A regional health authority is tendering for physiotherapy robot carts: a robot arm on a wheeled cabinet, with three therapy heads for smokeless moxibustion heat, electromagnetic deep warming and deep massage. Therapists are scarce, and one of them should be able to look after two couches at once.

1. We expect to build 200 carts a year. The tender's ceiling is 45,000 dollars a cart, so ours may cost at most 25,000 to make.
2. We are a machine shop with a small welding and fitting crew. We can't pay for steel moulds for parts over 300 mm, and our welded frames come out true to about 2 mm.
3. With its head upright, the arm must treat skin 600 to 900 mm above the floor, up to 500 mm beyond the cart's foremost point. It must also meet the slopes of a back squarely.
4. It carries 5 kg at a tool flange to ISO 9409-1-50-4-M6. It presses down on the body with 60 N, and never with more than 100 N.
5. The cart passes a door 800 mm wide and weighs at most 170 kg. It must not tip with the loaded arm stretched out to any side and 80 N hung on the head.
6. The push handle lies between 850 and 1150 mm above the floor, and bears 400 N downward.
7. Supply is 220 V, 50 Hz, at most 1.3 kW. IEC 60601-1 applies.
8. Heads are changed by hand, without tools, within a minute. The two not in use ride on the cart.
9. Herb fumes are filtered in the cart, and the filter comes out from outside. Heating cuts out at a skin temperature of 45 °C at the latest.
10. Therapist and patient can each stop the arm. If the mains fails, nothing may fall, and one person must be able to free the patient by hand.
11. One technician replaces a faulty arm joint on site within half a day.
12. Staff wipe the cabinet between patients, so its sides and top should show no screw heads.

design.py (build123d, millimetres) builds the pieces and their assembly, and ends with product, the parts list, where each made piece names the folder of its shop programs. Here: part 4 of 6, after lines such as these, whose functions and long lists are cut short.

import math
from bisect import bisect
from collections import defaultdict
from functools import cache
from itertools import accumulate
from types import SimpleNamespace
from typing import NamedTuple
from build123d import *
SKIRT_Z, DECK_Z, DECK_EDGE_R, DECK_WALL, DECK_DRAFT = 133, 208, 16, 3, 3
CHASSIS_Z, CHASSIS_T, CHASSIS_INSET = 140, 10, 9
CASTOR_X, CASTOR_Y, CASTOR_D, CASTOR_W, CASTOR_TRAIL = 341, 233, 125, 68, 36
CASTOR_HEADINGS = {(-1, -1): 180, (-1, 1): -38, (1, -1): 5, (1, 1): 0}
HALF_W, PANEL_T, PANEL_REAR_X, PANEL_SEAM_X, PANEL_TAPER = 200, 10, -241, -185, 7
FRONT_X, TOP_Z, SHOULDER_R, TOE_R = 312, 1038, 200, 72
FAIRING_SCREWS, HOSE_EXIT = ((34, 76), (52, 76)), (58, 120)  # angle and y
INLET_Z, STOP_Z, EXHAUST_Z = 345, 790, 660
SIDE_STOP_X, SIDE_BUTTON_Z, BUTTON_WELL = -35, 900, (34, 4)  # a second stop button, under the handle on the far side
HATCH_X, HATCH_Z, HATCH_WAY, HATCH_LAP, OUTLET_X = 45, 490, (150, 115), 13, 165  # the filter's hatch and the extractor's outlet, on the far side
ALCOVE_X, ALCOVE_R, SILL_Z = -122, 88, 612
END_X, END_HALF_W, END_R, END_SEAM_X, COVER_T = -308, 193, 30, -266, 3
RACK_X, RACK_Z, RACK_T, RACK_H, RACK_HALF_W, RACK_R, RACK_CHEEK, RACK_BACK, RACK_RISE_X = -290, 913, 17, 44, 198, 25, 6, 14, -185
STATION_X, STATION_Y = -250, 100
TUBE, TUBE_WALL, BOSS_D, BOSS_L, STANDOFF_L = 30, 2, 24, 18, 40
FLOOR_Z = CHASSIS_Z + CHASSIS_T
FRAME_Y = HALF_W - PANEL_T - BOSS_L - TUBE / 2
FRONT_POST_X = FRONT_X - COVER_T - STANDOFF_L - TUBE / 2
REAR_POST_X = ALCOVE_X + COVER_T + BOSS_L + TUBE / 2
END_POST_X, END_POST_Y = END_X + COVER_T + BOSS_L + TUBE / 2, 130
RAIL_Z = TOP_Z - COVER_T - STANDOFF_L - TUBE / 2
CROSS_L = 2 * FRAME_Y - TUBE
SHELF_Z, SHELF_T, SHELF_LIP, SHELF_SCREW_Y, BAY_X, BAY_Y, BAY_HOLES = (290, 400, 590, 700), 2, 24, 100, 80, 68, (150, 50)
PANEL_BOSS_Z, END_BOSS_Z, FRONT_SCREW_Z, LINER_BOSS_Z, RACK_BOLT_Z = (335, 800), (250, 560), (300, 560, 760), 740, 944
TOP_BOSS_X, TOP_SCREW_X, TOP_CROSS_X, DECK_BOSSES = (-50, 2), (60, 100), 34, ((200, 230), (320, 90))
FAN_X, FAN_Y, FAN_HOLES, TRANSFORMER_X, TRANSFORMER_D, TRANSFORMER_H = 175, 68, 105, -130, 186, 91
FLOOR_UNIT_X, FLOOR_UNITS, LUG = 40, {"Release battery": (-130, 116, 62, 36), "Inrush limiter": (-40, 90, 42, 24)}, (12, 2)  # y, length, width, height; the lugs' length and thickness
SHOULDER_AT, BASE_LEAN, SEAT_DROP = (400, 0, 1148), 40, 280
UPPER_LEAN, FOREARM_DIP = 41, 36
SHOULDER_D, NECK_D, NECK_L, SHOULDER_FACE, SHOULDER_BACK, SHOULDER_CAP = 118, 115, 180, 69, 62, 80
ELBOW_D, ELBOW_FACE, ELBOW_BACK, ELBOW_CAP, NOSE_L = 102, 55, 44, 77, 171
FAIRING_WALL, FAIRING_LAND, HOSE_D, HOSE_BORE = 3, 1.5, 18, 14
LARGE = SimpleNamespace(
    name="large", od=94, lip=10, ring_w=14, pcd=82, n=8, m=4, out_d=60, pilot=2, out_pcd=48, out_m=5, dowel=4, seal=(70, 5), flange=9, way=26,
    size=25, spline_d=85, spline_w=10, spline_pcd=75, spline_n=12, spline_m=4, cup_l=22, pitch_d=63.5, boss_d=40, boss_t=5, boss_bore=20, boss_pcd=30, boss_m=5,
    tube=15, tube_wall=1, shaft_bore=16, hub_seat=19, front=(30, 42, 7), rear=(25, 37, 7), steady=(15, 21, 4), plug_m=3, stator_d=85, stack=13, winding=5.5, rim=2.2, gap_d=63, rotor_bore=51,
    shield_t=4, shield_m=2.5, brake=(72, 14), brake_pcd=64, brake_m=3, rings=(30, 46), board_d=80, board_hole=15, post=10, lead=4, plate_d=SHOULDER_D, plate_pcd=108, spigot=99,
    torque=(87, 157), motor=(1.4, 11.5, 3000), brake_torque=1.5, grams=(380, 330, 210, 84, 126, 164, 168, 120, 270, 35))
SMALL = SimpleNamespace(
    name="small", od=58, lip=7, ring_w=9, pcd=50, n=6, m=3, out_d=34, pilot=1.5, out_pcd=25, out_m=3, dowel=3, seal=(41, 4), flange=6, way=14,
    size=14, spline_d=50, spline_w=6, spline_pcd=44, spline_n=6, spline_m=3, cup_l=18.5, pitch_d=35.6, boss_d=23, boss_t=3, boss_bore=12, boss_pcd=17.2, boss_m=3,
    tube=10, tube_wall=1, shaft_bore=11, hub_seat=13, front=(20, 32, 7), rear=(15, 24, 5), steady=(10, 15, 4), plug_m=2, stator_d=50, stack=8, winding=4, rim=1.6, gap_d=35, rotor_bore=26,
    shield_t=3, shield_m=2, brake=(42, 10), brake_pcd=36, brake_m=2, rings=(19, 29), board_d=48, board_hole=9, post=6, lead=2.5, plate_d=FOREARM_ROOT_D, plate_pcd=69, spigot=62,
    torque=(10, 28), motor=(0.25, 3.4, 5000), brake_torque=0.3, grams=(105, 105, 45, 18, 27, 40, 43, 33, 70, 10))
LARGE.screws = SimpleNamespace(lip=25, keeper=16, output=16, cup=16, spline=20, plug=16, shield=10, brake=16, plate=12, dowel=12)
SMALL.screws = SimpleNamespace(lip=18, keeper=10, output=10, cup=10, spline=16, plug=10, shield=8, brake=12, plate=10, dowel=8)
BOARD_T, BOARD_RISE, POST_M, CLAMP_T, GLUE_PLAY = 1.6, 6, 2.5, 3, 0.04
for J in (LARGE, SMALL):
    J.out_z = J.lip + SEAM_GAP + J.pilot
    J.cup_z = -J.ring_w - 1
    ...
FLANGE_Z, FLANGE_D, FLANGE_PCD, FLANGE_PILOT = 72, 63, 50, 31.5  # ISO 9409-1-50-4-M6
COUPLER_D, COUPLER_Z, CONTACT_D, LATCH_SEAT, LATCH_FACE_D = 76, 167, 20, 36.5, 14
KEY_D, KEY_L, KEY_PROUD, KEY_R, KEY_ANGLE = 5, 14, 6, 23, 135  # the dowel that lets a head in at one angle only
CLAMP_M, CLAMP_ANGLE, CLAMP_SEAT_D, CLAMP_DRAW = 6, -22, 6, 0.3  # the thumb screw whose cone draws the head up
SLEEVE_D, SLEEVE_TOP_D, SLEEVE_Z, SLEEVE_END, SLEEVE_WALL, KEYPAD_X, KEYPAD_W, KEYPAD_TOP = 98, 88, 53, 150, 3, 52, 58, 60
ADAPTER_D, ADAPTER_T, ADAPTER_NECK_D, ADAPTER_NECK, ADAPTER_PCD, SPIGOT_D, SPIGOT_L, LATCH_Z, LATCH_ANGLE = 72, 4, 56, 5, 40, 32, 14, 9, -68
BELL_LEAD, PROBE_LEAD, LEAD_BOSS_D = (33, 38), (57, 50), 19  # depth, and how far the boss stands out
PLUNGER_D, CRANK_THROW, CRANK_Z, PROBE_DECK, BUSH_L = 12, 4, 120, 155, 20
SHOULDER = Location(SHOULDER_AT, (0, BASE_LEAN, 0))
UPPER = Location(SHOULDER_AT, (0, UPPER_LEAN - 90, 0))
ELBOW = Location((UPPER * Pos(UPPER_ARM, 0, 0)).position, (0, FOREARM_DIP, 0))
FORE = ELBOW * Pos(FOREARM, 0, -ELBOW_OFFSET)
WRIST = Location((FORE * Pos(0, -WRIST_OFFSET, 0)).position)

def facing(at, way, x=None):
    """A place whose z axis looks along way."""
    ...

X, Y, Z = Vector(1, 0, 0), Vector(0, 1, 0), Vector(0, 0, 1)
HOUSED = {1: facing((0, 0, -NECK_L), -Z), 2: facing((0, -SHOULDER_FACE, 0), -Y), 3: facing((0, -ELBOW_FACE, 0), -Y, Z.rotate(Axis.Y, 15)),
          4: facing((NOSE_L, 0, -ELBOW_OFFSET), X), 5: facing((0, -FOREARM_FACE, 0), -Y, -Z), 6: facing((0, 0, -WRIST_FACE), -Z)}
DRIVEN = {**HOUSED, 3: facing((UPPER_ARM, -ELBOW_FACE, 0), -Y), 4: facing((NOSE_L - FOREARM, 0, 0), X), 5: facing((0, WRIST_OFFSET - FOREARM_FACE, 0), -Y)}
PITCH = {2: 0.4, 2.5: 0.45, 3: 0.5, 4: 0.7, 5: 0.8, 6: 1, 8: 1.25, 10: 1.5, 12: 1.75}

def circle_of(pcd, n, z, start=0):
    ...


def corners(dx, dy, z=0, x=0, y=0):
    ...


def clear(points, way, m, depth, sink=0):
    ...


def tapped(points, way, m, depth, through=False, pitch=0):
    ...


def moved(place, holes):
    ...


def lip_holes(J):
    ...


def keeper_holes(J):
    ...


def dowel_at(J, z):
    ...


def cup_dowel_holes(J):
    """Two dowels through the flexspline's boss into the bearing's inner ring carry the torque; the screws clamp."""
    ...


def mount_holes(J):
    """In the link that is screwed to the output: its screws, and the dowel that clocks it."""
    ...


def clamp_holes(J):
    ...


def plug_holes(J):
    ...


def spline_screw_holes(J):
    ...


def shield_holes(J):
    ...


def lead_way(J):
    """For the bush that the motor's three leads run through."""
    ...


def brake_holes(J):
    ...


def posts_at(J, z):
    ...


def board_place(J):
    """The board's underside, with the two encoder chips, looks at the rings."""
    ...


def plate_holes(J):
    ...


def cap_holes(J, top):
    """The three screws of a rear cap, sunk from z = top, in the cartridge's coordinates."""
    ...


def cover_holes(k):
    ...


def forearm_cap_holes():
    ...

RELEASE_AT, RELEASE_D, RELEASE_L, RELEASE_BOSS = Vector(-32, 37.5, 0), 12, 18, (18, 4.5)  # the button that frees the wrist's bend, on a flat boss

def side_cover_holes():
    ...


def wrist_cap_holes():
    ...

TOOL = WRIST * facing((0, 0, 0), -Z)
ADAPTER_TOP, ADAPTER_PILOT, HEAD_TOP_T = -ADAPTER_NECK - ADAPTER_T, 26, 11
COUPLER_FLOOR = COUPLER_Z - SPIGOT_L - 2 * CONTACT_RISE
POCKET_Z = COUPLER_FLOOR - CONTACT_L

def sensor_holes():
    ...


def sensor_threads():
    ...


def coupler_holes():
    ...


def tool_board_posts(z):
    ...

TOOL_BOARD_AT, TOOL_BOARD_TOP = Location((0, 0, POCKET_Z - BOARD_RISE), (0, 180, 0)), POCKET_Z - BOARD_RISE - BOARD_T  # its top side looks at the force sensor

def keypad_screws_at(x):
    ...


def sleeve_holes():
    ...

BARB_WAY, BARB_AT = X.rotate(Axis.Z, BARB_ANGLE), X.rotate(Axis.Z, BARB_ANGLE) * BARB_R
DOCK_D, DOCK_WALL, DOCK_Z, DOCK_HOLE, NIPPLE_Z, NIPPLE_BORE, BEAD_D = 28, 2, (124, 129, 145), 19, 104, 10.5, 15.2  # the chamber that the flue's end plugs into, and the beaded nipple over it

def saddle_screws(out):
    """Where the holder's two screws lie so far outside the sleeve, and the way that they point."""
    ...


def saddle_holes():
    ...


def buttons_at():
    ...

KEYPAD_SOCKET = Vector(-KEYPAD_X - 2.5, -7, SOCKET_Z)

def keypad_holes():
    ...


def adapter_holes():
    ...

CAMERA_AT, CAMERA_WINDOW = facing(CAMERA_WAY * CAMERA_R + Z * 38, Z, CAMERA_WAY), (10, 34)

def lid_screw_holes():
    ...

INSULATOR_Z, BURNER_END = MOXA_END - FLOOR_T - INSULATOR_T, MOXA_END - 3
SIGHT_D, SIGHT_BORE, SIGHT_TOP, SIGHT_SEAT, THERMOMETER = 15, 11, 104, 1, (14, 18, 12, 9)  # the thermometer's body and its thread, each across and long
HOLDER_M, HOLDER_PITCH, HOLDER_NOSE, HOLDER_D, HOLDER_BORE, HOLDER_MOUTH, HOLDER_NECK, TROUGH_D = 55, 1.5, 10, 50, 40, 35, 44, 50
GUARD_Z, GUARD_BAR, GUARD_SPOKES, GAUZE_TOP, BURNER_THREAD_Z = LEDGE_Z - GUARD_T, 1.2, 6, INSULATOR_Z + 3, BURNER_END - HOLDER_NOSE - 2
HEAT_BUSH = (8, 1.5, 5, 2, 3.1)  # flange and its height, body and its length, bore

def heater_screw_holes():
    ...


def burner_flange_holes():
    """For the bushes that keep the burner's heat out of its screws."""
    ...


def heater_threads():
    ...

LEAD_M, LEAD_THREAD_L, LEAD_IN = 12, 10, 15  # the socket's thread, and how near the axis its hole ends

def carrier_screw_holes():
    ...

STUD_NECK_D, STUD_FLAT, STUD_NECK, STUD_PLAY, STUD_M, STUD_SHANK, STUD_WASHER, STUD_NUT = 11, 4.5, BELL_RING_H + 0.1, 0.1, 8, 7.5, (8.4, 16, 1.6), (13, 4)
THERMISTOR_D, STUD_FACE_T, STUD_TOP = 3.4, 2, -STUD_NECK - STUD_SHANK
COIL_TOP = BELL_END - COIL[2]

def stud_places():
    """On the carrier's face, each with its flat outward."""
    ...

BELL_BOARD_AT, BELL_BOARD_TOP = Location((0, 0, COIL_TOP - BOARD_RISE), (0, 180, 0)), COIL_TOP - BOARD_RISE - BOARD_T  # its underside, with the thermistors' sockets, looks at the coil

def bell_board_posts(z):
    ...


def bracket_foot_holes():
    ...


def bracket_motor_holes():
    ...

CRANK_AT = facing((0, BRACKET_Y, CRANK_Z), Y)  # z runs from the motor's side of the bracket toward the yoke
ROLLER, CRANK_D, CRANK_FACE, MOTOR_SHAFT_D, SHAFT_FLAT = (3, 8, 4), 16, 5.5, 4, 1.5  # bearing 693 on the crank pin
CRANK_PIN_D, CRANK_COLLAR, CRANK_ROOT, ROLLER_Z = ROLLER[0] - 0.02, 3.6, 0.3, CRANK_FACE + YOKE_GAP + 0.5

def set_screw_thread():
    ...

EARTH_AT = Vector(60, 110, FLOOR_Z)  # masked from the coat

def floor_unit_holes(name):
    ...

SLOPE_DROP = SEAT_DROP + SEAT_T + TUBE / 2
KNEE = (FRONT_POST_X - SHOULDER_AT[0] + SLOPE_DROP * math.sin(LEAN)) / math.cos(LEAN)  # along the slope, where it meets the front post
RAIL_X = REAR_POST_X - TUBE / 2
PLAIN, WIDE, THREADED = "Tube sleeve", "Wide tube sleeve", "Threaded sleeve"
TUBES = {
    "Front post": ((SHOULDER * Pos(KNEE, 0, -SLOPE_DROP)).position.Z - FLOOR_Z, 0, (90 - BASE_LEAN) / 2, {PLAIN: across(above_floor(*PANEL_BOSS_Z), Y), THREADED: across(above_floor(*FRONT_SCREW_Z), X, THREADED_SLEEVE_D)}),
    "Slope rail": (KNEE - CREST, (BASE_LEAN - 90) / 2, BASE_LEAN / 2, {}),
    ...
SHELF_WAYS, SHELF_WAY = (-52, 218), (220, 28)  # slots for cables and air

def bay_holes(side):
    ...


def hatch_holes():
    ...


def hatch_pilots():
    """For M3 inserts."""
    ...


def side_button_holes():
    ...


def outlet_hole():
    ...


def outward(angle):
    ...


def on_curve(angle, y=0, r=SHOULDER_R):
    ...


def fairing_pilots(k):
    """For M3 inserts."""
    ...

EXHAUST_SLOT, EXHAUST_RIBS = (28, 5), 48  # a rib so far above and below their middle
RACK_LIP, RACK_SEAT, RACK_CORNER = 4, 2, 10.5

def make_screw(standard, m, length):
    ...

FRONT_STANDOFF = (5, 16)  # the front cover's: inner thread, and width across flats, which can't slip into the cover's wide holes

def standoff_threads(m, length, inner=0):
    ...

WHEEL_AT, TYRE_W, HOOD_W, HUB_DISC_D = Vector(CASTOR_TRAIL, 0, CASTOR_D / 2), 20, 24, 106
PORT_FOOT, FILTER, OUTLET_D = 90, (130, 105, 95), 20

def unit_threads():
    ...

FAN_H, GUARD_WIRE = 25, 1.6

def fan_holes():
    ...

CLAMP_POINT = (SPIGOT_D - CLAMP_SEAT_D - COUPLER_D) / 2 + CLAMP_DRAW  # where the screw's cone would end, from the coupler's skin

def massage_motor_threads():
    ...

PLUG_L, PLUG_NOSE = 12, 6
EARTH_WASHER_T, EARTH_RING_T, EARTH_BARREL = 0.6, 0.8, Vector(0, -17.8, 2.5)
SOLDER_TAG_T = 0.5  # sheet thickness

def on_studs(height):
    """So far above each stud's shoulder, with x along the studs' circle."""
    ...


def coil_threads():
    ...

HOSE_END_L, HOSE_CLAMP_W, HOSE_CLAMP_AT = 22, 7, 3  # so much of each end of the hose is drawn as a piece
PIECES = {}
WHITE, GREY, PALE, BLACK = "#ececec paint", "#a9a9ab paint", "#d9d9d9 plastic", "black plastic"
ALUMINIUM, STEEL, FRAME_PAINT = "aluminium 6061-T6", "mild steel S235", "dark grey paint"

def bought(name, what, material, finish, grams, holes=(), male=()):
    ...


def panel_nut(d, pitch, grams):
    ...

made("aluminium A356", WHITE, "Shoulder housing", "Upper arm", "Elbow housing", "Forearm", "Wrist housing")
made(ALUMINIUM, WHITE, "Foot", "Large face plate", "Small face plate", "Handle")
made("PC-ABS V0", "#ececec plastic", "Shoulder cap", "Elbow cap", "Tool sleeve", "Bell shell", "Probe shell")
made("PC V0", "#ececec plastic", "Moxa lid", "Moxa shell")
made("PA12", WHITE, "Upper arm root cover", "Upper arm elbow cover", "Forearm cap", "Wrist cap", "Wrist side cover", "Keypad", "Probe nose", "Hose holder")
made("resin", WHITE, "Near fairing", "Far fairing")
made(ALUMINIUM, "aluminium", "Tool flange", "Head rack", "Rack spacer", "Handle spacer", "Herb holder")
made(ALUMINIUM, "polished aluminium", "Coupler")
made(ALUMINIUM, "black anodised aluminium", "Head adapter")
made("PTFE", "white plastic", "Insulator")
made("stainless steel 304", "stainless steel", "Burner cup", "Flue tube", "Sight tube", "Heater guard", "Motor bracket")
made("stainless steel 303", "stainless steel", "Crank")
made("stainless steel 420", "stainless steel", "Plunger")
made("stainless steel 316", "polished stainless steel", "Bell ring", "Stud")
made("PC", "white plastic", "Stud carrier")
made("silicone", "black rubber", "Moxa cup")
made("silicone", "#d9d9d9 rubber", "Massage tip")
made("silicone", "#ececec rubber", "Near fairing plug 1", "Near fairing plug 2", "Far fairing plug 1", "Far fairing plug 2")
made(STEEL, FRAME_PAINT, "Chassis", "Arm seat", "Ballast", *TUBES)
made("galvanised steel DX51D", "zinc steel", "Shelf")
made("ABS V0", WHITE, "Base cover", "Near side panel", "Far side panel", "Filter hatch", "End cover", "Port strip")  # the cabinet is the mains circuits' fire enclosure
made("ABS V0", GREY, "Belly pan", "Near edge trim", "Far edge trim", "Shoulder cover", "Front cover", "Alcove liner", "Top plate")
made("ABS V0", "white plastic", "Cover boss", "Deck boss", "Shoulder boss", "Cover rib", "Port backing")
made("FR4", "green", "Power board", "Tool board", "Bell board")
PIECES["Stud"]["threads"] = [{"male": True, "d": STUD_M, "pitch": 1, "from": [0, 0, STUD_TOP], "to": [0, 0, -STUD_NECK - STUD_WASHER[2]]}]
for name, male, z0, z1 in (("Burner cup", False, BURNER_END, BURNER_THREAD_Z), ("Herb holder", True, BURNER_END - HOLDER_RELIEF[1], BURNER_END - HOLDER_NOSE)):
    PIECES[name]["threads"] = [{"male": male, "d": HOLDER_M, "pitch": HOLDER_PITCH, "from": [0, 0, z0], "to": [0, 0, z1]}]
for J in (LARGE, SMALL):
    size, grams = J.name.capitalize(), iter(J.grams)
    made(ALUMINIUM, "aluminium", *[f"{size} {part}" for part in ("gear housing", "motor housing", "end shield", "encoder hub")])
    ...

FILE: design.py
# All are taken with two contact seals (2RS), so that the reducer's grease stays out of the motor, the brake and the encoders
BALL_BEARINGS = {LARGE.front: 6806, LARGE.rear: 6805, LARGE.steady: 6702, SMALL.front: 6804, SMALL.rear: 6802, SMALL.steady: 6700}
THIN_RINGS = {6806: (16, 9), 6702: (2.3, 1.1), 6700: (1.3, 0.6)}  # grams
for size, number in BALL_BEARINGS.items():
    for k, race in enumerate(("outer", "inner")):
        if number in THIN_RINGS:
            bought(f"Bearing {number} {race} ring", f"thin section ball bearing {number}-2RS {size[0]}x{size[1]}x{size[2]}", "bearing steel", "steel", THIN_RINGS[number][k])
        else:
            PIECES[f"Bearing {number} {race} ring"] = {"bought": f"BEARING {number}"}

for race, grams in (("outer", 0.6), ("inner", 0.2)):
    bought(f"Bearing 693 {race} ring", "miniature ball bearing 693 3x8x4", "bearing steel", "steel", grams)

PIECES["Front standoff"] = {"bought": f"hexagon standoff {FRONT_STANDOFF[1]} across, {STANDOFF_L} long, M4 stud and M{FRONT_STANDOFF[0]} thread, made to order", "material": "steel", "finish": "zinc steel", "grams": 69,
                            "threads": standoff_threads(4, STANDOFF_L, FRONT_STANDOFF[0])}
for m, length, grams in ((POST_M, BOARD_RISE, 1), (POST_M, LARGE.post, 1.5), (4, 10, 3.5)):
    PIECES[f"Standoff M{m}x{length}"] = {"bought": f"hexagon standoff M{m}x{length}, male-female", "material": "brass", "finish": "nickel", "grams": grams, "threads": standoff_threads(m, length)}
for d, pitch, grams in ((12, 1, 1.3), (16, 1, 2.6), (22, 1.5, 6)):
    panel_nut(d, pitch, grams)
for name, standard in (("Nut M4", "ISO4032 M4"), ("Thin nut M8x1, thread lock", "ISO4035 M8x1"), ("Washer M8", "ISO7089 M8"), ("Insert M2x3", "INSERT M2x3"), ("Insert M3x3", "INSERT M3x3"), ("Set screw M3x5, thread lock", "ISO4026 M3x5")):
    PIECES[name] = {"bought": standard}
bought("Weld nut M12", "hexagon weld nut DIN 929 M12", "mild steel", FRAME_PAINT, 16, tapped([(0, 0, 0)], Z, 12, 10, through=True))
bought(PLAIN, "steel spacer sleeve 9x12x30", "mild steel", FRAME_PAINT, 11.7)
bought(WIDE, "steel spacer sleeve 10x14x30", "mild steel", FRAME_PAINT, 17.8)
bought(THREADED, "round steel coupling nut M4x30, 10 across", "mild steel", FRAME_PAINT, 15.5, tapped([(0, 0, 0)], Z, 4, TUBE, through=True))

CASTOR = "twin wheel castor 125 mm with total lock, M12 stem with thread lock, 100 kg"
bought("Castor stem", CASTOR, "steel", "zinc steel", 95, male=[(12, 1.75, CHASSIS_Z, CHASSIS_Z + 25)])
bought("Castor body", CASTOR, "PA6", "#dcdcdc plastic", 380)
bought("Castor pedal", CASTOR, "PA6", "#77777a plastic", 40)
bought("Castor wheels", CASTOR, "polyurethane", "#808083 rubber", 560)
bought("Castor hub disc", CASTOR, "PA6", "#ececec plastic", 30)
bought("Slot edging", "edge protection profile for 2 mm sheet, cut to length", "PVC", BLACK, 4.5)
bought("Rack bush", "nylon insulating sleeve 5.2x8x17", "PA6", "white plastic", 0.5)
bought("Handle washer", "heavy washer DIN 7349 6.4x17x3", "steel", "zinc steel", 4.6)
bought("Earth washer", "serrated lock washer DIN 6798 A M5", "spring steel", "zinc steel", 0.3)
bought("Earth terminal", "crimp ring terminal M5, 1.5-2.5 mm2", "copper", "tin", 1.5)
bought("Transformer", "toroidal medical isolating transformer 220 V / 220 V 1300 VA with thermal fuse and potted centre", "steel", "#c9c2a8 plastic", 12500)
bought("Fan frame", "fan 120x25, 24 V 3 W", "PBT-GF30", BLACK, 101.5)
bought("Fan rotor", "fan 120x25, 24 V 3 W", "PBT-GF30", BLACK, 70)
bought("Fan guard", "wire finger guard for a 120 mm fan", "steel", "chrome", 32)
bought("Pan sleeve", "flanged compression limiter 5.3x7.8x3", "brass", "nickel", 1.4)
bought("Liner grommet", "snap-in grommet for a 20 mm hole, 3 mm panel", "PA6", "#a9a9ab plastic", 1.3)
bought("Hose grommet", "snap-in grommet for a 25 mm hole, 3.5 mm panel", "PA6", "#a9a9ab plastic", 1.7)
INLET, STOP = "IEC 60320 C14 inlet with switch, two 8 A fuses and filter, 250 V 10 A", "one-piece emergency stop button 22 mm, 40 mm head, twist release, 2 NC, 24 V 6 A"
bought("Mains inlet", INLET, "PA6 V0", BLACK, 55)
bought("Mains rocker", INLET, "PA6 V0", "red plastic", 2)
bought("Stop button body", STOP, "PA6 V0", "yellow plastic", 45, male=[(22, 1.5, 0, -14)])
bought("Stop button head", STOP, "PC", "red plastic", 14)
bought("Release button", "shrouded push button 12 mm, momentary, two changeover contacts, 48 V 1 A", "PA6 V0", BLACK, 5, male=[(RELEASE_D, 1, 0, -10)])
bought("Port socket", "touch-proof medical push-pull panel socket M16, 2 pins, 250 V 5 A, 4 mm creepage", "PPSU", BLACK, 9, male=[(16, 1, 0, -14)])
bought("Hand stop socket", "push-pull panel socket M16, 4 pins, keyed apart, 24 V 2 A", "PPSU", BLACK, 9, male=[(16, 1, 0, -14)])
bought("Release battery", "cased NiMH standby battery 24 V 2 Ah with charger, thermistor and 1 A fuse", "ABS V0", BLACK, 680)
bought("Inrush limiter", "cased inrush current limiter with bypass relay and thermal fuse, 220 V 16 A", "PC V0", "dark grey plastic", 110)
bought("Outlet bulkhead", "bulkhead hose fitting M22x1.5, bore 16", "PA6 V0", "#ececec plastic", 8, male=[(22, 1.5, 0, -14)])
bought("Carbon filter", "fume extractor's cassette 130x105x95, fleece and activated carbon", "PP", "dark grey plastic", 600)
bought("Hatch film", "white self-adhesive polycarbonate film 192x157x0.25, renewed with the filter", "PC", "#ececec plastic", 9)
# name: shelf, side, length, width, height, hose port, grams, what it is
UNITS = {
    "Arm supply": (0, -1, 225, 124, 41, 0, 980, "enclosed medical power supply 220 V to 48 V 12.5 A 600 W"),
    "Therapy supply": (0, 1, 215, 115, 30, 0, 760, "enclosed medical power supply 220 V to 24 V 14.6 A 350 W"),
    "Generator": (1, -1, 230, 126, 140, 0, 6500, "therapy generator with pad outputs, a 24 V output with set value and temperature input, and an interlock input, 220 V 300 W, RS485"),
    "Fume extractor": (1, 1, 230, 126, 150, HOSE_BORE + 0.4, 3200, "fume extractor with blower, filter drawer and hose outlet, 24 V 60 W"),
    "Arm controller": (2, -1, 230, 126, 65, 0, 2100, "robot motion controller, 24 V 25 W, CAN and Ethernet"),
    "Computer": (2, 1, 200, 120, 55, 0, 1500, "fanless embedded computer with WiFi, 24 V 45 W"),
    "Safety unit": (3, -1, 180, 100, 85, 0, 1200, "safety relay unit with two 48 V 40 A contactors and brake chopper, 24 V 8 W"),
}
for name, (*_, grams, what) in UNITS.items():
    bought(name, what, "aluminium", "aluminium", grams, unit_threads())

bought("Force sensor", "six-axis force and torque sensor 75x38, 500 N 20 N m, 24 V 2 W, CAN, through bore", "aluminium", "aluminium", 290, sensor_threads())
bought("Latch body", "long-nosed index plunger M8x1x20, pin 4, travel 5", "stainless steel", "stainless steel", 9, male=[(8, 1, 0, SPIGOT_D / 2 + 0.3 - LATCH_SEAT)])
bought("Latch pin", "long-nosed index plunger M8x1x20, pin 4, travel 5", "stainless steel", BLACK, 6)
bought("Thumb screw", "knurled thumb screw M6x26 with a long collar and a 90 degree cone point", "stainless steel", "stainless steel", 18, male=[(CLAMP_M, PITCH[CLAMP_M], 3, CLAMP_POINT + 4.6)])
bought("Spring contact block", "spring-pin connector insert 20 mm with flange and peg, 12 pins, 24 V 5 A each", "PPS-GF40", BLACK, 14)
bought("Pad contact block", "target-pad connector insert 20 mm with flange and peg, 12 pads, 24 V 5 A each", "PPS-GF40", BLACK, 14)
bought("Key", "sealed push button 5 mm, 24 V 50 mA", "PA6", BLACK, 0.3)
bought("Tool socket", "circular panel socket M12, 8 pins, 24 V 2 A", "PA6", BLACK, 6, male=[(12, 1, 0, -9)])
bought("Heater", "ceramic infrared ring heater 36x11, 24 V 60 W with Pt1000, thermostat and thermal fuse", "ceramic", "#d8cdb8 ceramic", 50, heater_threads())
bought("Ash gauze", "woven stainless gauze sleeve 39.5x28, 0.25 mm apertures", "stainless steel", "stainless steel", 2.5)
bought("Skin thermometer", "miniature infrared thermometer M12x1, optics 15:1, for 120 C round it, 24 V 0.3 W, CAN", "stainless steel", "stainless steel", 20, male=[(THERMOMETER[2], 1, 0, THERMOMETER[3])])
bought("Flue grommet", "silicone lip grommet for a 14 mm tube, 19 mm hole, 2 mm panel", "silicone", "#d9d9d9 rubber", 1.1)
bought("Hose end", "silicone fume hose 14x18", "silicone", "#d2d2d2 rubber", 2.6)
bought("Hose clamp", "stepless ear clamp 15.3 to 18.5, band 7x0.6", "stainless steel", "stainless steel", 2.2)
bought("Heat bush", "PEEK shoulder washer 3.1x5x2, flange 8x1.5", "PEEK", "#b8a88a plastic", 0.1)
bought("Depth camera", "time-of-flight camera module of 8x8 zones, 40x14x10, 24 V 1.5 W, CAN", "aluminium", BLACK, 12)
# The coil's isolated winding feeds the studs, so its 40 W warm the tissue between them; about 3 W stay in the head, which warm the shell by 7 K
bought("Coil", "potted therapy coil 50x14 with 1 MHz driver, set input, output winding isolated to 4 kV, thermistor and thermal fuse, 24 V 40 W", "copper", "copper", 150, coil_threads())
bought("Solder tag", "solder tag M8, straight", "brass, tinned", "tinned", 0.5)
bought("Stud thermistor", "NTC thermistor probe 10k 1 %, in a ceramic sheath 3.4x28, isolated to 4 kV", "ceramic", "#d8cdb8 ceramic", 0.7)
CONNECTOR, GEAR_MOTOR = "latching push-pull connector M12x1, 4 pins, 24 V 4 A each", "right-angle brushless gear motor 24 mm with driver, speed input and tacho output, bevel 5:1, 24 V 2.6 A, 0.22 N m at 2000 rpm"
bought("Lead socket", CONNECTOR, "PPSU", PALE, 1.5, male=[(LEAD_M, 1, 0, -8)])
bought("Lead plug", CONNECTOR, "PPSU", PALE, 2.5)
bought("Massage motor", GEAR_MOTOR, "steel", "steel", 185, massage_motor_threads())
bought("Massage motor shaft", GEAR_MOTOR, "steel", "steel", 1.7)
bought("Plunger bush", "sintered bronze bush 12x16x20", "sintered bronze", "bronze", 11.6)

# ======== Where each copy stands, on which body, and the order of assembly
AT, BODIES, JOINS, JOINTS, COUPLES, DRIVES = defaultdict(list), defaultdict(list, cart=[]), [], [], [], []
HERE = Location()
SCREW_NAMES = {"ISO4762": "Cap screw M", "ISO7380": "Button screw M", "ISO10642": "Countersunk screw M", "TAPPING": "Tapping screw ", "SEMS": "Washer screw M"}


def numbers(v):
    return [round(c, 4) + 0 for c in v]


def point(place, at):
    return numbers((place * Pos(Vector(at))).position)


def heading(place, way):
    return numbers((place * Pos(Vector(way))).position - place.position)


def put(name, body, *places):
    """Places copies of a piece on a body, and gives their names."""
    copies = [f"{name}-{len(AT[name]) + k + 1}" for k in range(len(places))]
    AT[name] += places
    BODIES[body] += copies
    return copies


def join(how, first, second):
    JOINS.extend([a, b, how] for a in first for b in second)


def dowels(d, length, body, *places):
    PIECES[f"Dowel {d}x{length}"] = {"bought": f"ISO2338 {d}x{length}"}
    return put(f"Dowel {d}x{length}", body, *places)


class Steps(list):
    """The steps that build a group; ways are given in the frame "place"."""

    def __init__(self, body, place=HERE):
        self.body, self.place = body, place

    def fit(self, copies, way=None, travel=60):
        self.append({"put": copies, **({"from": heading(self.place, way), "travel": travel} if way is not None else {})})
        return copies

    def lead_in(self, copies, *moves):
        self.append({"put": copies, "path": [heading(self.place, move) for move in moves]})

    def add(self, name, way=None, travel=60, at=HERE, body=None):
        return self.fit(put(name, body or self.body, *[self.place * p for p in (at if isinstance(at, list) else [at])]), way, travel)

    def group(self, name, steps):
        self.append({"group": name, "steps": list(steps)})
        return ["@" + name]

    def screw(self, m, length, holes, standard="ISO4762", body=None, then=(), note=""):
        """Screws in holes, one step for each direction; "then" is their way in through the cabinet."""
        name = f"{SCREW_NAMES[standard]}{m}x{length}{note}"
        PIECES[name] = {"bought": f"{standard} {'M' * (standard != 'TAPPING')}{m}x{length}"}
        if standard == "SEMS":
            grams = round(make_screw(standard, m, length).volume * 0.00785, 1)
            bought(name, f"socket cap screw M{m}x{length} with captive washer {3 * m}x1, ISO 10644", "steel", "zinc steel", grams, male=[(m, PITCH[m], 0, -length)])
        for way in dict.fromkeys(tuple(numbers(h.way)) for h in holes):
            copies = put(name, body or self.body, *[self.place * facing(h.at + h.way * h.sink, -h.way) for h in holes if tuple(numbers(h.way)) == way])
            self.lead_in(copies, -Vector(way) * (length + 3), *then) if then else self.fit(copies, -Vector(way), length + 3)

    def lock(self, m, length, holes, **more):
        """Cap screws from metal to metal, set with thread lock."""
        self.screw(m, length, holes, note=", thread lock", **more)

    def tap(self, length, holes):
        self.screw(2.9, length, holes, "TAPPING")


def hinge(name, on, moves, place, at, axis, **more):
    JOINTS.append({"name": name, "type": "hinge", "on": on, "moves": moves, "at": point(place, at), "axis": heading(place, axis), **more})


def slide(name, on, moves, place, at, axis, **more):
    JOINTS.append({"name": name, "type": "slide", "on": on, "moves": moves, "at": point(place, at), "axis": heading(place, axis), **more})


def thread(name, on, moves, place, axis, pitch, turns):
    """A screw that is turned out by hand along axis."""
    JOINTS.append({"name": name, "type": "screw", "on": on, "moves": moves, "at": point(place, (0, 0, 0)), "axis": heading(place, axis), "pitch": pitch, "range": [0, 360 * turns], "comes_out": True})


# ---- The arm. axis: name, size, where it stands, the housing link, the link on its output, the angle of the pose
# The ranges are the bare arm's. The controller keeps the arm off the cart and off itself, and narrows axes 1, 4 and 6 while the hose is on
AXES = {1: ("base", LARGE, SHOULDER * HOUSED[1], "shoulder", "cart", (-175, 175), 0),
        2: ("shoulder", LARGE, SHOULDER * HOUSED[2], "shoulder", "upper arm", (-135, 135), BASE_LEAN - UPPER_LEAN),
        3: ("elbow", LARGE, ELBOW * HOUSED[3], "elbow", "upper arm", (-170, 140), 90 + FOREARM_DIP - UPPER_LEAN),
        4: ("forearm roll", SMALL, ELBOW * HOUSED[4], "elbow", "forearm", (-175, 175), 0),
        5: ("wrist bend", SMALL, FORE * HOUSED[5], "forearm", "wrist", (-175, 175), FOREARM_DIP - 90),
        6: ("tool roll", SMALL, WRIST * HOUSED[6], "wrist", "tool", (-175, 175), 0)}
INVERTED, ON_FACE_PLATE, CAPPED, RATIO, SPEED = (1, 3), (1, 2, 4), (2, 3, 5, 6), 100, 180
OUTPUT_FRAME = {1: SHOULDER * DRIVEN[1], 2: UPPER * DRIVEN[2], 3: UPPER * DRIVEN[3], 4: FORE * DRIVEN[4], 5: WRIST * DRIVEN[5], 6: WRIST * DRIVEN[6]}


def cartridge(k):
    """Builds the joint of axis k on the bench. It is greased for life, and exchanged whole."""
    name, J, place, case, out, (low, high), pose = AXES[k]
    size, L, rotor = J.name.capitalize(), J.screws, name + " rotor"
    turned = place.inverse() * OUTPUT_FRAME[k]
    S, gear, spindle, motor = Steps(case, place), Steps(out, OUTPUT_FRAME[k]), Steps(rotor, place), Steps(case, place)

    def bearing(steps, sizes, z, bodies=(case, rotor), way=-Z):
        rings = [put(f"Bearing {BALL_BEARINGS[sizes]} {race} ring", body, place * Pos(0, 0, z - sizes[2])) for race, body in zip(("outer", "inner"), bodies)]
        steps.fit(rings[0] + rings[1], way)
        return rings

    inner = put(f"{size} bearing inner ring", out, OUTPUT_FRAME[k])
    S.fit(put(f"{size} bearing outer ring", case, place) + inner)
    join("press", inner, S.fit(dowels(J.dowel, L.dowel, out, OUTPUT_FRAME[k] * Pos(dowel_at(J, J.out_z - 1.5 * J.dowel)[0])), Z, 20))
    S.add(f"{size} gear housing", -Z)
    S.lock(J.m, L.keeper, keeper_holes(J))
    join("press", inner, S.add(f"{size} cup dowel", -Z, 20, [turned * Pos(h.at) for h in cup_dowel_holes(J)], out))
    cup = S.add(f"{size} flexspline", -Z, at=turned, body=out)
    clamp, tube = gear.add(f"{size} cup clamp"), gear.add(f"{size} cable tube", -Z, 20)
    join("glue", clamp, tube)
    S.fit(S.group(name + " tube", gear), -Z)
    S.lock(J.boss_m, L.cup, moved(turned, clamp_holes(J)), body=out)
    S.add(f"{size} circular spline", -Z, 100)

    shaft = spindle.add(f"{size} rotor shaft")  # it stands on the anvil while both bearings are pressed on by their inner rings
    front = bearing(spindle, J.front, J.front_z, way=Z)
    rear = bearing(spindle, J.rear, J.rear_z)
    housing = motor.add(f"{size} motor housing")
    motor.fit(motor.group(name + " shaft", spindle), -Z)
    wave = motor.add(f"{size} wave generator", Z, 30, body=rotor)
    motor.lock(J.plug_m, L.plug, plug_holes(J), body=rotor)
    S.fit(S.group(name + " motor", motor), -Z, 100)
    S.lock(J.spline_m, L.spline, spline_screw_holes(J))
    stack = put(f"{size} stator stack", case, place)
    S.fit(stack + put(f"{size} stator windings", case, place), -Z)
    magnets = S.add(f"{size} rotor", -Z, body=rotor)
    shield = S.add(f"{size} end shield", -Z)
    join("glue", rear[0], shield)  # retaining compound
    join("glue", shield, S.add(f"{size} lead bush", -Z, 10, Pos(lead_way(J).at)))
    S.lock(J.shield_m, L.shield, shield_holes(J))
    S.fit(put(f"{size} brake magnet", case, place) + put(f"{size} brake disc", rotor, place), -Z, 30)
    S.lock(J.brake_m, L.brake, brake_holes(J))
    hub = S.add(f"{size} encoder hub", -Z, 20, body=rotor)
    steady = bearing(S, J.steady, J.steady_z, (rotor, out))
    join("glue", shaft, hub + magnets)
    join("glue", hub, steady[0] + S.add(f"{size} motor encoder ring", -Z, 20, body=rotor))
    join("glue", tube, steady[1] + S.add(f"{size} output encoder ring", -Z, 20, at=turned, body=out))
    join("glue", housing, stack)
    join("press", shaft, front[1] + rear[1])
    S.add(f"Standoff M{POST_M}x{BOARD_RISE}", -Z, 10, [facing(p, -Z) for p in posts_at(J, J.encoder_z)])
    S.add(f"{size} drive board", -Z, 20, board_place(J))
    if k in CAPPED:
        S.add(f"Standoff M{POST_M}x{J.post}", -Z, 10, [facing(p, -Z) for p in posts_at(J, J.board_z - BOARD_T)])
    else:
        S.screw(POST_M, 6, clear(posts_at(J, J.board_z - BOARD_T), Z, POST_M, BOARD_T))

    axis = -Z if k in INVERTED else Z
    hinge(name, *((out, case) if k in INVERTED else (case, out)), place, (0, 0, 0), axis, range=[low - pose, high - pose])
    hinge(rotor, case, rotor, place, (0, 0, 0), Z)
    COUPLES.append({"follows": rotor, "drive": name, "ratio": -RATIO, "between": wave + cup, "unit": True})
    DRIVES.append({"joint": name, "by": stack + magnets, "rated": J.torque[0], "peak": J.torque[1], "speed": SPEED, "brake": True})
    return S


def install(arm, k, link):
    """Puts a cartridge into its link, and closes the lip with the seal."""
    name, J, place, case, *_ = AXES[k]
    size, S = J.name.capitalize(), cartridge(k)
    arm.body, arm.place = case, place
    if k in ON_FACE_PLATE:
        link = S.add(f"{size} face plate", Z, 30)
        S.lock(J.m, J.screws.lip, lip_holes(J))
        arm.fit(arm.group(name + " joint", S), Z, 140)
        arm.lock(J.m, J.screws.plate, plate_holes(J))
    else:
        arm.fit(arm.group(name + " joint", S), -Z, 140)
        arm.lock(J.m, J.screws.lip, lip_holes(J))
    join("press", link, arm.add(f"{size} output seal", Z, 20, Pos(0, 0, J.lip - J.seal[1])))


def mount(arm, k):
    """Screws the driven link to the output of axis k."""
    J = AXES[k][1]
    arm.body, arm.place = AXES[k][4], OUTPUT_FRAME[k]
    arm.lock(J.out_m, J.screws.output, mount_holes(J)[:J.n])


def onto_output(arm, k, name, place):
    arm.place = OUTPUT_FRAME[k]
    link = arm.fit(put(name, AXES[k][4], place), Z, 30)
    mount(arm, k)
    return link


def cap(arm, k, name, place, holes):
    arm.body, arm.place = AXES[k][3], AXES[k][2]
    arm.fit(put(name, arm.body, place), -Z, 50)
    arm.place = place
    arm.screw(POST_M, 6, holes)


def tool_sleeve():
    S = Steps("tool", TOOL)
    S.add("Tool flange")
    sleeve = S.add("Tool sleeve", -Z, 110)
    join("press", sleeve, S.add("Insert M2x3", -X, 10, [facing(p, -X) for p in keypad_screws_at(KEYPAD_X)]))  # knurled and set hot
    for at, way in saddle_screws(-0.2):
        join("press", sleeve, S.add("Insert M3x3", -way, 10, facing(at, -way)))
    S.screw(3, 8, sleeve_holes(), "ISO10642")
    return S


def clamp_hose(S, spigot, at):
    """Pushes an end of the hose on its spigot, and pinches a clamp on it. The z axis of at runs along the hose."""
    way = heading(at, Z)
    hose = S.add("Hose end", way, 25, at)
    join("press", spigot, hose)
    join("clamp", S.add("Hose clamp", way, 25, at * Pos(0, 0, HOSE_CLAMP_AT)), hose)


def hose_holder():
    S = Steps("tool", TOOL)
    holder = S.add("Hose holder")
    join("snap", S.add("Flue grommet", Z, 15, Pos(BARB_AT + Z * DOCK_Z[2])), holder)
    clamp_hose(S, holder, facing(BARB_AT + Z * DOCK_Z[0], -Z, BARB_WAY))
    return S


def forearm_cap():
    S = Steps("forearm", FORE)
    S.add("Forearm cap")
    S.add("Release button", Y, 30, facing(RELEASE_AT, Y))  # drawn without its travel
    S.add("Panel nut M12", -Y, 20, facing(RELEASE_AT - Y * RELEASE_BOSS[1], -Y, Z))
    return S


def keypad():
    S = Steps("tool", TOOL)
    join("glue", S.add("Keypad"), S.add("Key", -X, 15, [facing(p, -X) for p in buttons_at()]))  # the keys are drawn without their travel
    S.add("Tool socket", -X, 20, facing(KEYPAD_SOCKET, -X))
    S.add("Panel nut M12", X, 15, facing(KEYPAD_SOCKET + X * 2.5, X))
    return S

def coupler():
    S = Steps("tool", TOOL)
    body = S.add("Coupler")
    join("press", body, S.fit(dowels(KEY_D, KEY_L, "tool", TOOL * Pos(circle_of(2 * KEY_R, 1, COUPLER_Z + KEY_PROUD - KEY_L, KEY_ANGLE)[0])), Z, 20))
    join("glue", body, S.add("Spring contact block", Z, 50, facing(Z * COUPLER_FLOOR, Z, X.rotate(Axis.Z, KEY_ANGLE))))
    S.add(f"Standoff M{POST_M}x{BOARD_RISE}", -Z, 30, [facing(p, -Z) for p in tool_board_posts(POCKET_Z)])
    S.add("Tool board", -Z, 20, TOOL_BOARD_AT)
    S.screw(POST_M, 6, clear(tool_board_posts(TOOL_BOARD_TOP), Z, POST_M, BOARD_T))
    return S


def adapt(S):
    """Screws the coupler's other half onto a head."""
    adapter = S.add("Head adapter", -Z, 20)
    S.tap(13, adapter_holes())
    join("glue", adapter, S.add("Pad contact block", -Z, 30, facing(Z * (ADAPTER_TOP - SPIGOT_L), -Z, X.rotate(Axis.Z, KEY_ANGLE))))
    return adapter


MOXA = TOOL * Pos(0, 0, COUPLER_Z - ADAPTER_TOP)


def moxa_head():
    S, burner, mouth = Steps("moxa head", MOXA), Steps("moxa head", MOXA), Steps("herb holder", MOXA)
    shell = S.add("Moxa shell")
    join("glue", shell, S.add("Depth camera", -Z, 40, CAMERA_AT))
    S.add("Insulator", -Z, 180)
    cup = burner.add("Burner cup")
    join("weld", cup, burner.add("Sight tube", -Z, 10) + burner.add("Flue tube", -Z, 10))
    burner.add("Heater", Z)
    burner.screw(3, 8, heater_screw_holes(), "ISO7380")
    burner.add("Skin thermometer", -Z, 12, Pos(0, 0, SIGHT_TOP))
    S.fit(S.group("burner", burner), -Z, 180)
    S.add("Heat bush", -Z, 10, [facing(h.at, -Z) for h in burner_flange_holes()])
    S.tap(19, moved(Pos(0, 0, -HEAT_BUSH[1]), burner_flange_holes()))
    holder = mouth.add("Herb holder")
    join("press", holder, mouth.add("Moxa cup", Z, 20))  # its rib is stretched over the lip into the neck
    guard = mouth.add("Heater guard", -Z, 30)
    join("rests", guard, holder)
    join("rests", mouth.add("Ash gauze", -Z, 30, Pos(0, 0, GAUZE_TOP)), guard)  # the burner shuts both in; the gauze is drawn without its meshes
    S.fit(S.group("cup and holder", mouth), Z, 35)
    thread("reload", "moxa head", "herb holder", MOXA * Pos(0, 0, BURNER_END), Z, HOLDER_PITCH, 7)
    S.add("Moxa lid", -Z, 65)
    S.tap(9.5, lid_screw_holes())
    adapt(S)
    return S


def robot_arm():
    S = Steps("shoulder", SHOULDER)
    shoulder = S.add("Shoulder housing")
    install(S, 1, shoulder)
    onto_output(S, 1, "Foot", OUTPUT_FRAME[1])
    install(S, 2, shoulder)
    cap(S, 2, "Shoulder cap", AXES[2][2], cap_holes(LARGE, -SHOULDER_FACE - SHOULDER_CAP))
    onto_output(S, 2, "Upper arm", UPPER)

    E = Steps("elbow", ELBOW)
    elbow = E.add("Elbow housing")
    install(E, 3, elbow)
    install(E, 4, elbow)
    cap(E, 3, "Elbow cap", AXES[3][2], cap_holes(LARGE, -ELBOW_FACE - ELBOW_CAP))
    S.place = UPPER
    S.fit(S.group("elbow", E), Y, 30)
    mount(S, 3)
    S.place = UPPER
    for k, name in enumerate(("Upper arm root cover", "Upper arm elbow cover")):
        S.add(name, -Y, 20)
        S.screw(POST_M, 6, cover_holes(k))

    install(S, 5, onto_output(S, 4, "Forearm", FORE))
    S.place = FORE
    S.fit(S.group("forearm cap", forearm_cap()), Y, 50)
    S.screw(POST_M, 6, forearm_cap_holes())
    install(S, 6, onto_output(S, 5, "Wrist housing", WRIST))
    cap(S, 6, "Wrist cap", WRIST, wrist_cap_holes())
    S.add("Wrist side cover", -Y, 30)
    S.screw(2, 4, side_cover_holes(), "ISO10642")

    S.place = TOOL
    S.fit(S.group("tool sleeve", tool_sleeve()), Z, 20)
    mount(S, 6)
    S.place = TOOL
    join("press", ["Tool flange-1"], S.fit(dowels(6, 14, "tool", TOOL * Pos(FLANGE_PCD / 2, 0, FLANGE_Z - 8)), Z, 100))
    S.add("Force sensor", Z, 100)
    S.lock(6, 16, sensor_holes())
    S.fit(S.group("coupler", coupler()), Z, 60)
    S.lock(5, 30, coupler_holes())
    S.fit(S.group("keypad", keypad()), -X, 30)
    S.screw(2, 5, keypad_holes(), "ISO10642")
    S.fit(S.group("hose holder", hose_holder()), BARB_WAY, 20)
    S.screw(3, 6, saddle_holes(), "ISO7380")
    return S


def parked(side):  # a parked head counts with the cart; it lifts out of the rack and goes on the coupler like the third
    return facing((STATION_X, side * STATION_Y, RACK_Z + RACK_SEAT - ADAPTER_NECK), -Z)


def lead_connector(S, name, lead):
    """The socket is screwed in with thread lock. A parked head's lead is unplugged here before the head goes on the arm."""
    at = S.place * facing((0, lead[1], lead[0]), Y)
    socket, plug = put("Lead socket", "cart", at), put("Lead plug", name, at)
    S.fit(socket + plug, Y, 15)
    slide(name, "cart", name, at, (0, 0, 0), Z, range=[0, PLUG_NOSE], comes_out=True, holds_by=plug + socket)  # it pulls right out; the range is the guided length of its nose


def bell_head():
    S, face = Steps("cart", parked(-1)), Steps("cart", parked(-1))
    S.add("Bell shell")
    lead_connector(S, "bell plug", BELL_LEAD)
    S.add("Bell ring", Z, 20)
    carrier, studs = face.add("Stud carrier"), face.add("Stud", Z, 20, stud_places())
    join("glue", carrier, studs)
    face.add("Washer M8", -Z, 20, on_studs(0))
    face.add("Solder tag", -Z, 20, on_studs(STUD_WASHER[2]))
    face.add("Thin nut M8x1, thread lock", -Z, 20, on_studs(STUD_WASHER[2] + SOLDER_TAG_T))
    for stud, thermistor in zip(studs, face.add("Stud thermistor", -Z, 35, [at * Pos(0, 0, STUD_TOP) for at in stud_places()])):
        join("glue", [stud], [thermistor])
    join("glue", carrier, face.add("Coil", -Z, 20))
    face.add(f"Standoff M{POST_M}x{BOARD_RISE}", -Z, 10, [facing(p, -Z) for p in bell_board_posts(COIL_TOP)])
    face.add("Bell board", -Z, 20, BELL_BOARD_AT)
    face.screw(POST_M, 6, clear(bell_board_posts(BELL_BOARD_TOP), Z, POST_M, BOARD_T))
    S.fit(S.group("studs", face), Z, 40)
    S.tap(13, carrier_screw_holes())
    join("rests", adapt(S), ["Head rack-1"])
    return S


def probe_head():
    place = parked(1)
    S, drive = Steps("cart", place), Steps("cart", place)
    nose = S.add("Probe nose")
    join("press", nose, S.add("Plunger bush", -Z, 40, Pos(0, 0, PROBE_DECK)))
    plunger = S.add("Plunger", -Z, 70, body="plunger")
    join("press", plunger, S.add("Massage tip", Z, 30, body="plunger"))  # stretched on, and pulled off by hand to clean
    drive.add("Motor bracket")
    motor, shaft = put("Massage motor", "cart", place * CRANK_AT), put("Massage motor shaft", "crank", place * CRANK_AT)
    drive.fit(motor + shaft, -Y, 20)
    drive.lock(3, 8, bracket_motor_holes())
    crank = drive.add("Crank", Y, 15, CRANK_AT, "crank")
    drive.add("Set screw M3x5, thread lock", -X, 15, CRANK_AT * facing((-SHAFT_FLAT - 5, 0, set_screw_thread()[0].at.Z), -X), "crank")
    roller = place * CRANK_AT * Pos(CRANK_THROW, 0, ROLLER_Z)
    inner = put("Bearing 693 inner ring", "crank", roller)
    drive.fit(put("Bearing 693 outer ring", "crank roller", roller) + inner, Y, 20)
    join("glue", crank, inner)  # retaining compound
    S.lead_in(S.group("massage drive", drive), -Y * 7, -Z * 8, -Y * 40)
    S.tap(9.5, bracket_foot_holes())
    shell = S.add("Probe shell", -Z, 120)
    join("glue", nose, shell)  # the probe is closed for good, and exchanged whole
    lead_connector(S, "probe plug", PROBE_LEAD)
    join("rests", adapt(S), ["Head rack-1"])
    hinge("massage crank", "cart", "crank", place * CRANK_AT, (0, 0, 0), Z)
    hinge("crank roller", "crank", "crank roller", roller, (0, 0, 0), Z)
    slide("massage stroke", "cart", "plunger", place, (0, 0, PROBE_DECK), Z)
    DRIVES.append({"joint": "massage crank", "by": motor + shaft, "rated": 0.22, "peak": 0.6, "speed": 12000, "brake": False})
    return S


# ---- The cart
SIDES = {-1: "Near", 1: "Far"}


def both(make):
    return [item for s in SIDES for item in make(s)]


def sleeved(S, name, way, places, kinds=(PLAIN, WIDE, THREADED)):
    """Tubes, each with its sleeves welded in flush."""
    tubes = S.add(name, way, 40, places)
    for tube, place in zip(tubes, places):
        for kind in kinds:
            for hole in moved(place, TUBES[name][3].get(kind, [])):
                join("weld", [tube], S.add(kind, hole.way, 35, facing(hole.at, hole.way.normalized())))
    return tubes


def weld_frame(S):
    chassis = S.add("Chassis")
    join("weld", chassis, S.add("Weld nut M12", Z, 20, [Pos(p) for p in corners(2 * CASTOR_X, 2 * CASTOR_Y, FLOOR_Z)]))
    stand = lambda name, x, y: sleeved(S, name, Z, [Pos(x, s * y, FLOOR_Z) for s in SIDES])
    front, rear, end = stand("Front post", FRONT_POST_X, FRAME_Y), stand("Rear post", REAR_POST_X, FRAME_Y), stand("End post", END_POST_X, END_POST_Y)
    join("weld", chassis, front + rear + end)
    join("weld", end, S.add("Sill tube", Z, 40, facing((END_POST_X, TUBE / 2 - END_POST_Y, SILL_Z - COVER_T - TUBE / 2), Y)))
    crossing = lambda x, z: facing((x, -CROSS_L / 2, z), Y)
    for posts, x, kinds in ((front, FRONT_POST_X, [THREADED]), (rear, REAR_POST_X, [])):
        join("weld", posts, sleeved(S, "Cross tube", X, [crossing(x, z - TUBE / 2) for z in SHELF_Z], kinds))
    top = sleeved(S, "Top rail", Z, [facing((RAIL_X, s * FRAME_Y, RAIL_Z), X, Z) for s in SIDES])
    slope = S.add("Slope rail", outward(BASE_LEAN), 40, [Location((SHOULDER * Pos(KNEE, s * FRAME_Y, -SLOPE_DROP)).position, (0, BASE_LEAN - 90, 0)) for s in SIDES])
    for chain in zip(rear, top, slope, front):
        JOINS.extend([a, b, "weld"] for a, b in zip(chain, chain[1:]))
    join("weld", top, S.add("Cross tube", Z, 40, crossing(TOP_CROSS_X, RAIL_Z)))
    join("weld", slope, S.add("Arm seat", outward(BASE_LEAN), 20, SEAT))


SEAT = SHOULDER * Pos(0, 0, -SEAT_DROP)


def castors(S):
    for k, ((i, j), angle) in enumerate(CASTOR_HEADINGS.items(), 1):
        stem, swivel, wheels = Pos(i * CASTOR_X, j * CASTOR_Y), f"castor {k}", f"wheels {k}"
        fork = stem * Rot(0, 0, angle)
        axle = fork * facing(WHEEL_AT, Y)
        S.fit(put("Castor stem", "cart", stem) + put("Castor body", swivel, fork) + put("Castor pedal", swivel, fork) + put("Castor wheels", wheels, axle)
              + put("Castor hub disc", wheels, axle, axle * Rot(180, 0, 0)), -Z, 40)
        hinge(swivel, "cart", swivel, stem, (0, 0, SKIRT_Z), Z)
        hinge(wheels, swivel, wheels, axle, (0, 0, 0), Z)


def floor_units(S):
    S.add("Transformer", -X, 360, Pos(TRANSFORMER_X, 0, FLOOR_Z))
    S.lock(8, 100, clear([(TRANSFORMER_X, 0, FLOOR_Z + TRANSFORMER_H)], -Z, 8, TRANSFORMER_H))
    for s, side in SIDES.items():
        at, fan = Pos(FAN_X, s * FAN_Y, FLOOR_Z), side.lower() + " fan"
        S.fit(put("Fan frame", "cart", at) + put("Fan rotor", fan, at), X, 280)
        S.add("Fan guard", X, 280, at * Pos(0, 0, FAN_H))
        S.screw(4, 35, moved(at * Pos(0, 0, GUARD_WIRE), fan_holes()))
        hinge(fan, "cart", fan, at, (0, 0, 0), Z)
    for name in FLOOR_UNITS:
        S.add(name, Z, 60)
        S.screw(4, 10, floor_unit_holes(name))
    S.add("Earth washer", Z, 10, Pos(EARTH_AT))
    S.add("Earth terminal", Z, 10, Pos(EARTH_AT + Z * EARTH_WASHER_T))
    S.screw(5, 10, clear([EARTH_AT + Z * (EARTH_WASHER_T + EARTH_RING_T)], -Z, 5, 1))


def bay(level, side):
    return Pos(BAY_X, side * BAY_Y, SHELF_Z[level] + SHELF_T)


POWER_AT, EXTRACTOR_SIDE = bay(3, 1) * Pos(0, 0, 10), BAY_Y + UNITS["Fume extractor"][3] / 2


def shelf(level):
    S = Steps("cart", Pos(0, 0, SHELF_Z[level]))
    join("glue", S.add("Shelf"), S.add("Slot edging", Z, 10, [Pos(x, 0) for x in SHELF_WAYS]))
    for name, (where, side, *_) in UNITS.items():
        if where == level:
            S.fit(put(name, "cart", bay(level, side)), Z, 30)
            S.screw(4, 6, bay_holes(side))
    if level == 1:  # the cassette comes out through the hatch
        join("rests", S.fit(put("Carbon filter", "cart", Pos(HATCH_X, EXTRACTOR_SIDE, HATCH_Z)), Y, FILTER[1] + 10), ["Fume extractor-1"])
        clamp_hose(S, ["Fume extractor-1"], Pos(SHELF_WAYS[1], BAY_Y, SHELF_T + PORT_FOOT + 24))
    if level == 3:
        S.add("Standoff M4x10", Z, 30, [facing(h.at + Z * SHELF_T, Z) for h in bay_holes(1)])
        S.add("Nut M4", -Z, 10, [facing(h.at, -Z) for h in bay_holes(1)])
        S.fit(put("Power board", "cart", POWER_AT), Z, 30)
        S.screw(4, 8, [h._replace(at=h.at + Z * (SHELF_T + 10 + BOARD_T), way=-Z) for h in bay_holes(1)])
    return S


def bossed(name, feet, way, boss="Cover boss"):
    """A cover with bosses glued behind it."""
    S = Steps("cart")
    cover = S.add(name)
    join("glue", cover, S.add(boss, way, 80, [facing(p, way) for p in feet]))
    return S, cover


def hang(S, name, steps, feet, way, move, way_out=lambda foot: (), boss=BOSS_L):
    """Puts a cover on, and screws its bosses to the frame from inside."""
    S.lead_in(S.group(name, steps), move)
    for foot in map(Vector, feet):
        S.screw(5, 45, clear([foot + way * (boss + TUBE)], -way, 5, TUBE), "SEMS", then=way_out(foot))


def inward(p):
    return Y * math.copysign(25, -p.Y)


def ribbed(name, k, feet, way):
    """One of the two covers round the arm's root, with its ribs and its inserts for the fairing."""
    S, out = Steps("cart"), outward(FAIRING_SCREWS[k][0])
    cover = S.add(name)
    join("glue", cover, S.add("Cover rib", way, 40, [facing(p, Y.cross(way), Y) for p in feet]))
    join("press", cover, S.add("Insert M3x3", out, 10, [facing(h.at + h.way, out) for h in fairing_pilots(k)]))  # knurled and set hot
    return S, cover


def stop_button(S, name, at, way, panel):
    body, head = put("Stop button body", "cart", at), put("Stop button head", name, at)
    S.fit(body + head, way, 60)
    slide(name, "cart", name, at, (0, 0, 0), -Z, range=[0, 5], holds_by=head + body)
    S.add("Panel nut M22", -way, 50, facing(at.position - way * panel, -way))


def far_side(S, panel):
    """What the far side panel carries."""
    stop, outlet = side_button_holes()[0].at - Y * BUTTON_WELL[1], outlet_hole()[0].at
    stop_button(S, "side stop button", facing(stop, Y), Y, PANEL_T - BUTTON_WELL[1])
    S.add("Outlet bulkhead", Y, 40, facing(outlet, Y))
    S.add("Panel nut M22", -Y, 50, facing(outlet - Y * PANEL_T, -Y))
    join("press", panel, S.add("Insert M3x3", Y, 10, [facing(h.at, Y) for h in hatch_pilots()]))  # knurled and set hot
    S.add("Filter hatch", Y, 20)
    S.screw(3, 6, hatch_holes(), "ISO10642")
    join("glue", panel, S.add("Hatch film", Y, 20))


def front_cover():
    S, cover = ribbed("Front cover", 1, [(FRONT_X - COVER_T, 0, z) for z in (*FRONT_SCREW_Z, EXHAUST_Z - EXHAUST_RIBS, EXHAUST_Z + EXHAUST_RIBS)], -X)
    join("snap", S.add("Hose grommet", outward(HOSE_EXIT[0]), 20, facing(on_curve(*HOSE_EXIT), outward(HOSE_EXIT[0]))), cover)
    inlet = facing((FRONT_X, 0, INLET_Z), X, Y)
    body = put("Mains inlet", "cart", inlet)
    S.fit(body + put("Mains rocker", "rocker", inlet), X, 40)
    hinge("mains switch", "cart", "rocker", inlet, (0, 14, 1), Y, range=[0, 14], holds_by=["Mains rocker-1", "Mains inlet-1"])
    join("snap", body, cover)
    stop_button(S, "stop button", facing((FRONT_X, 0, STOP_Z), X, Y), X, COVER_T)
    return S
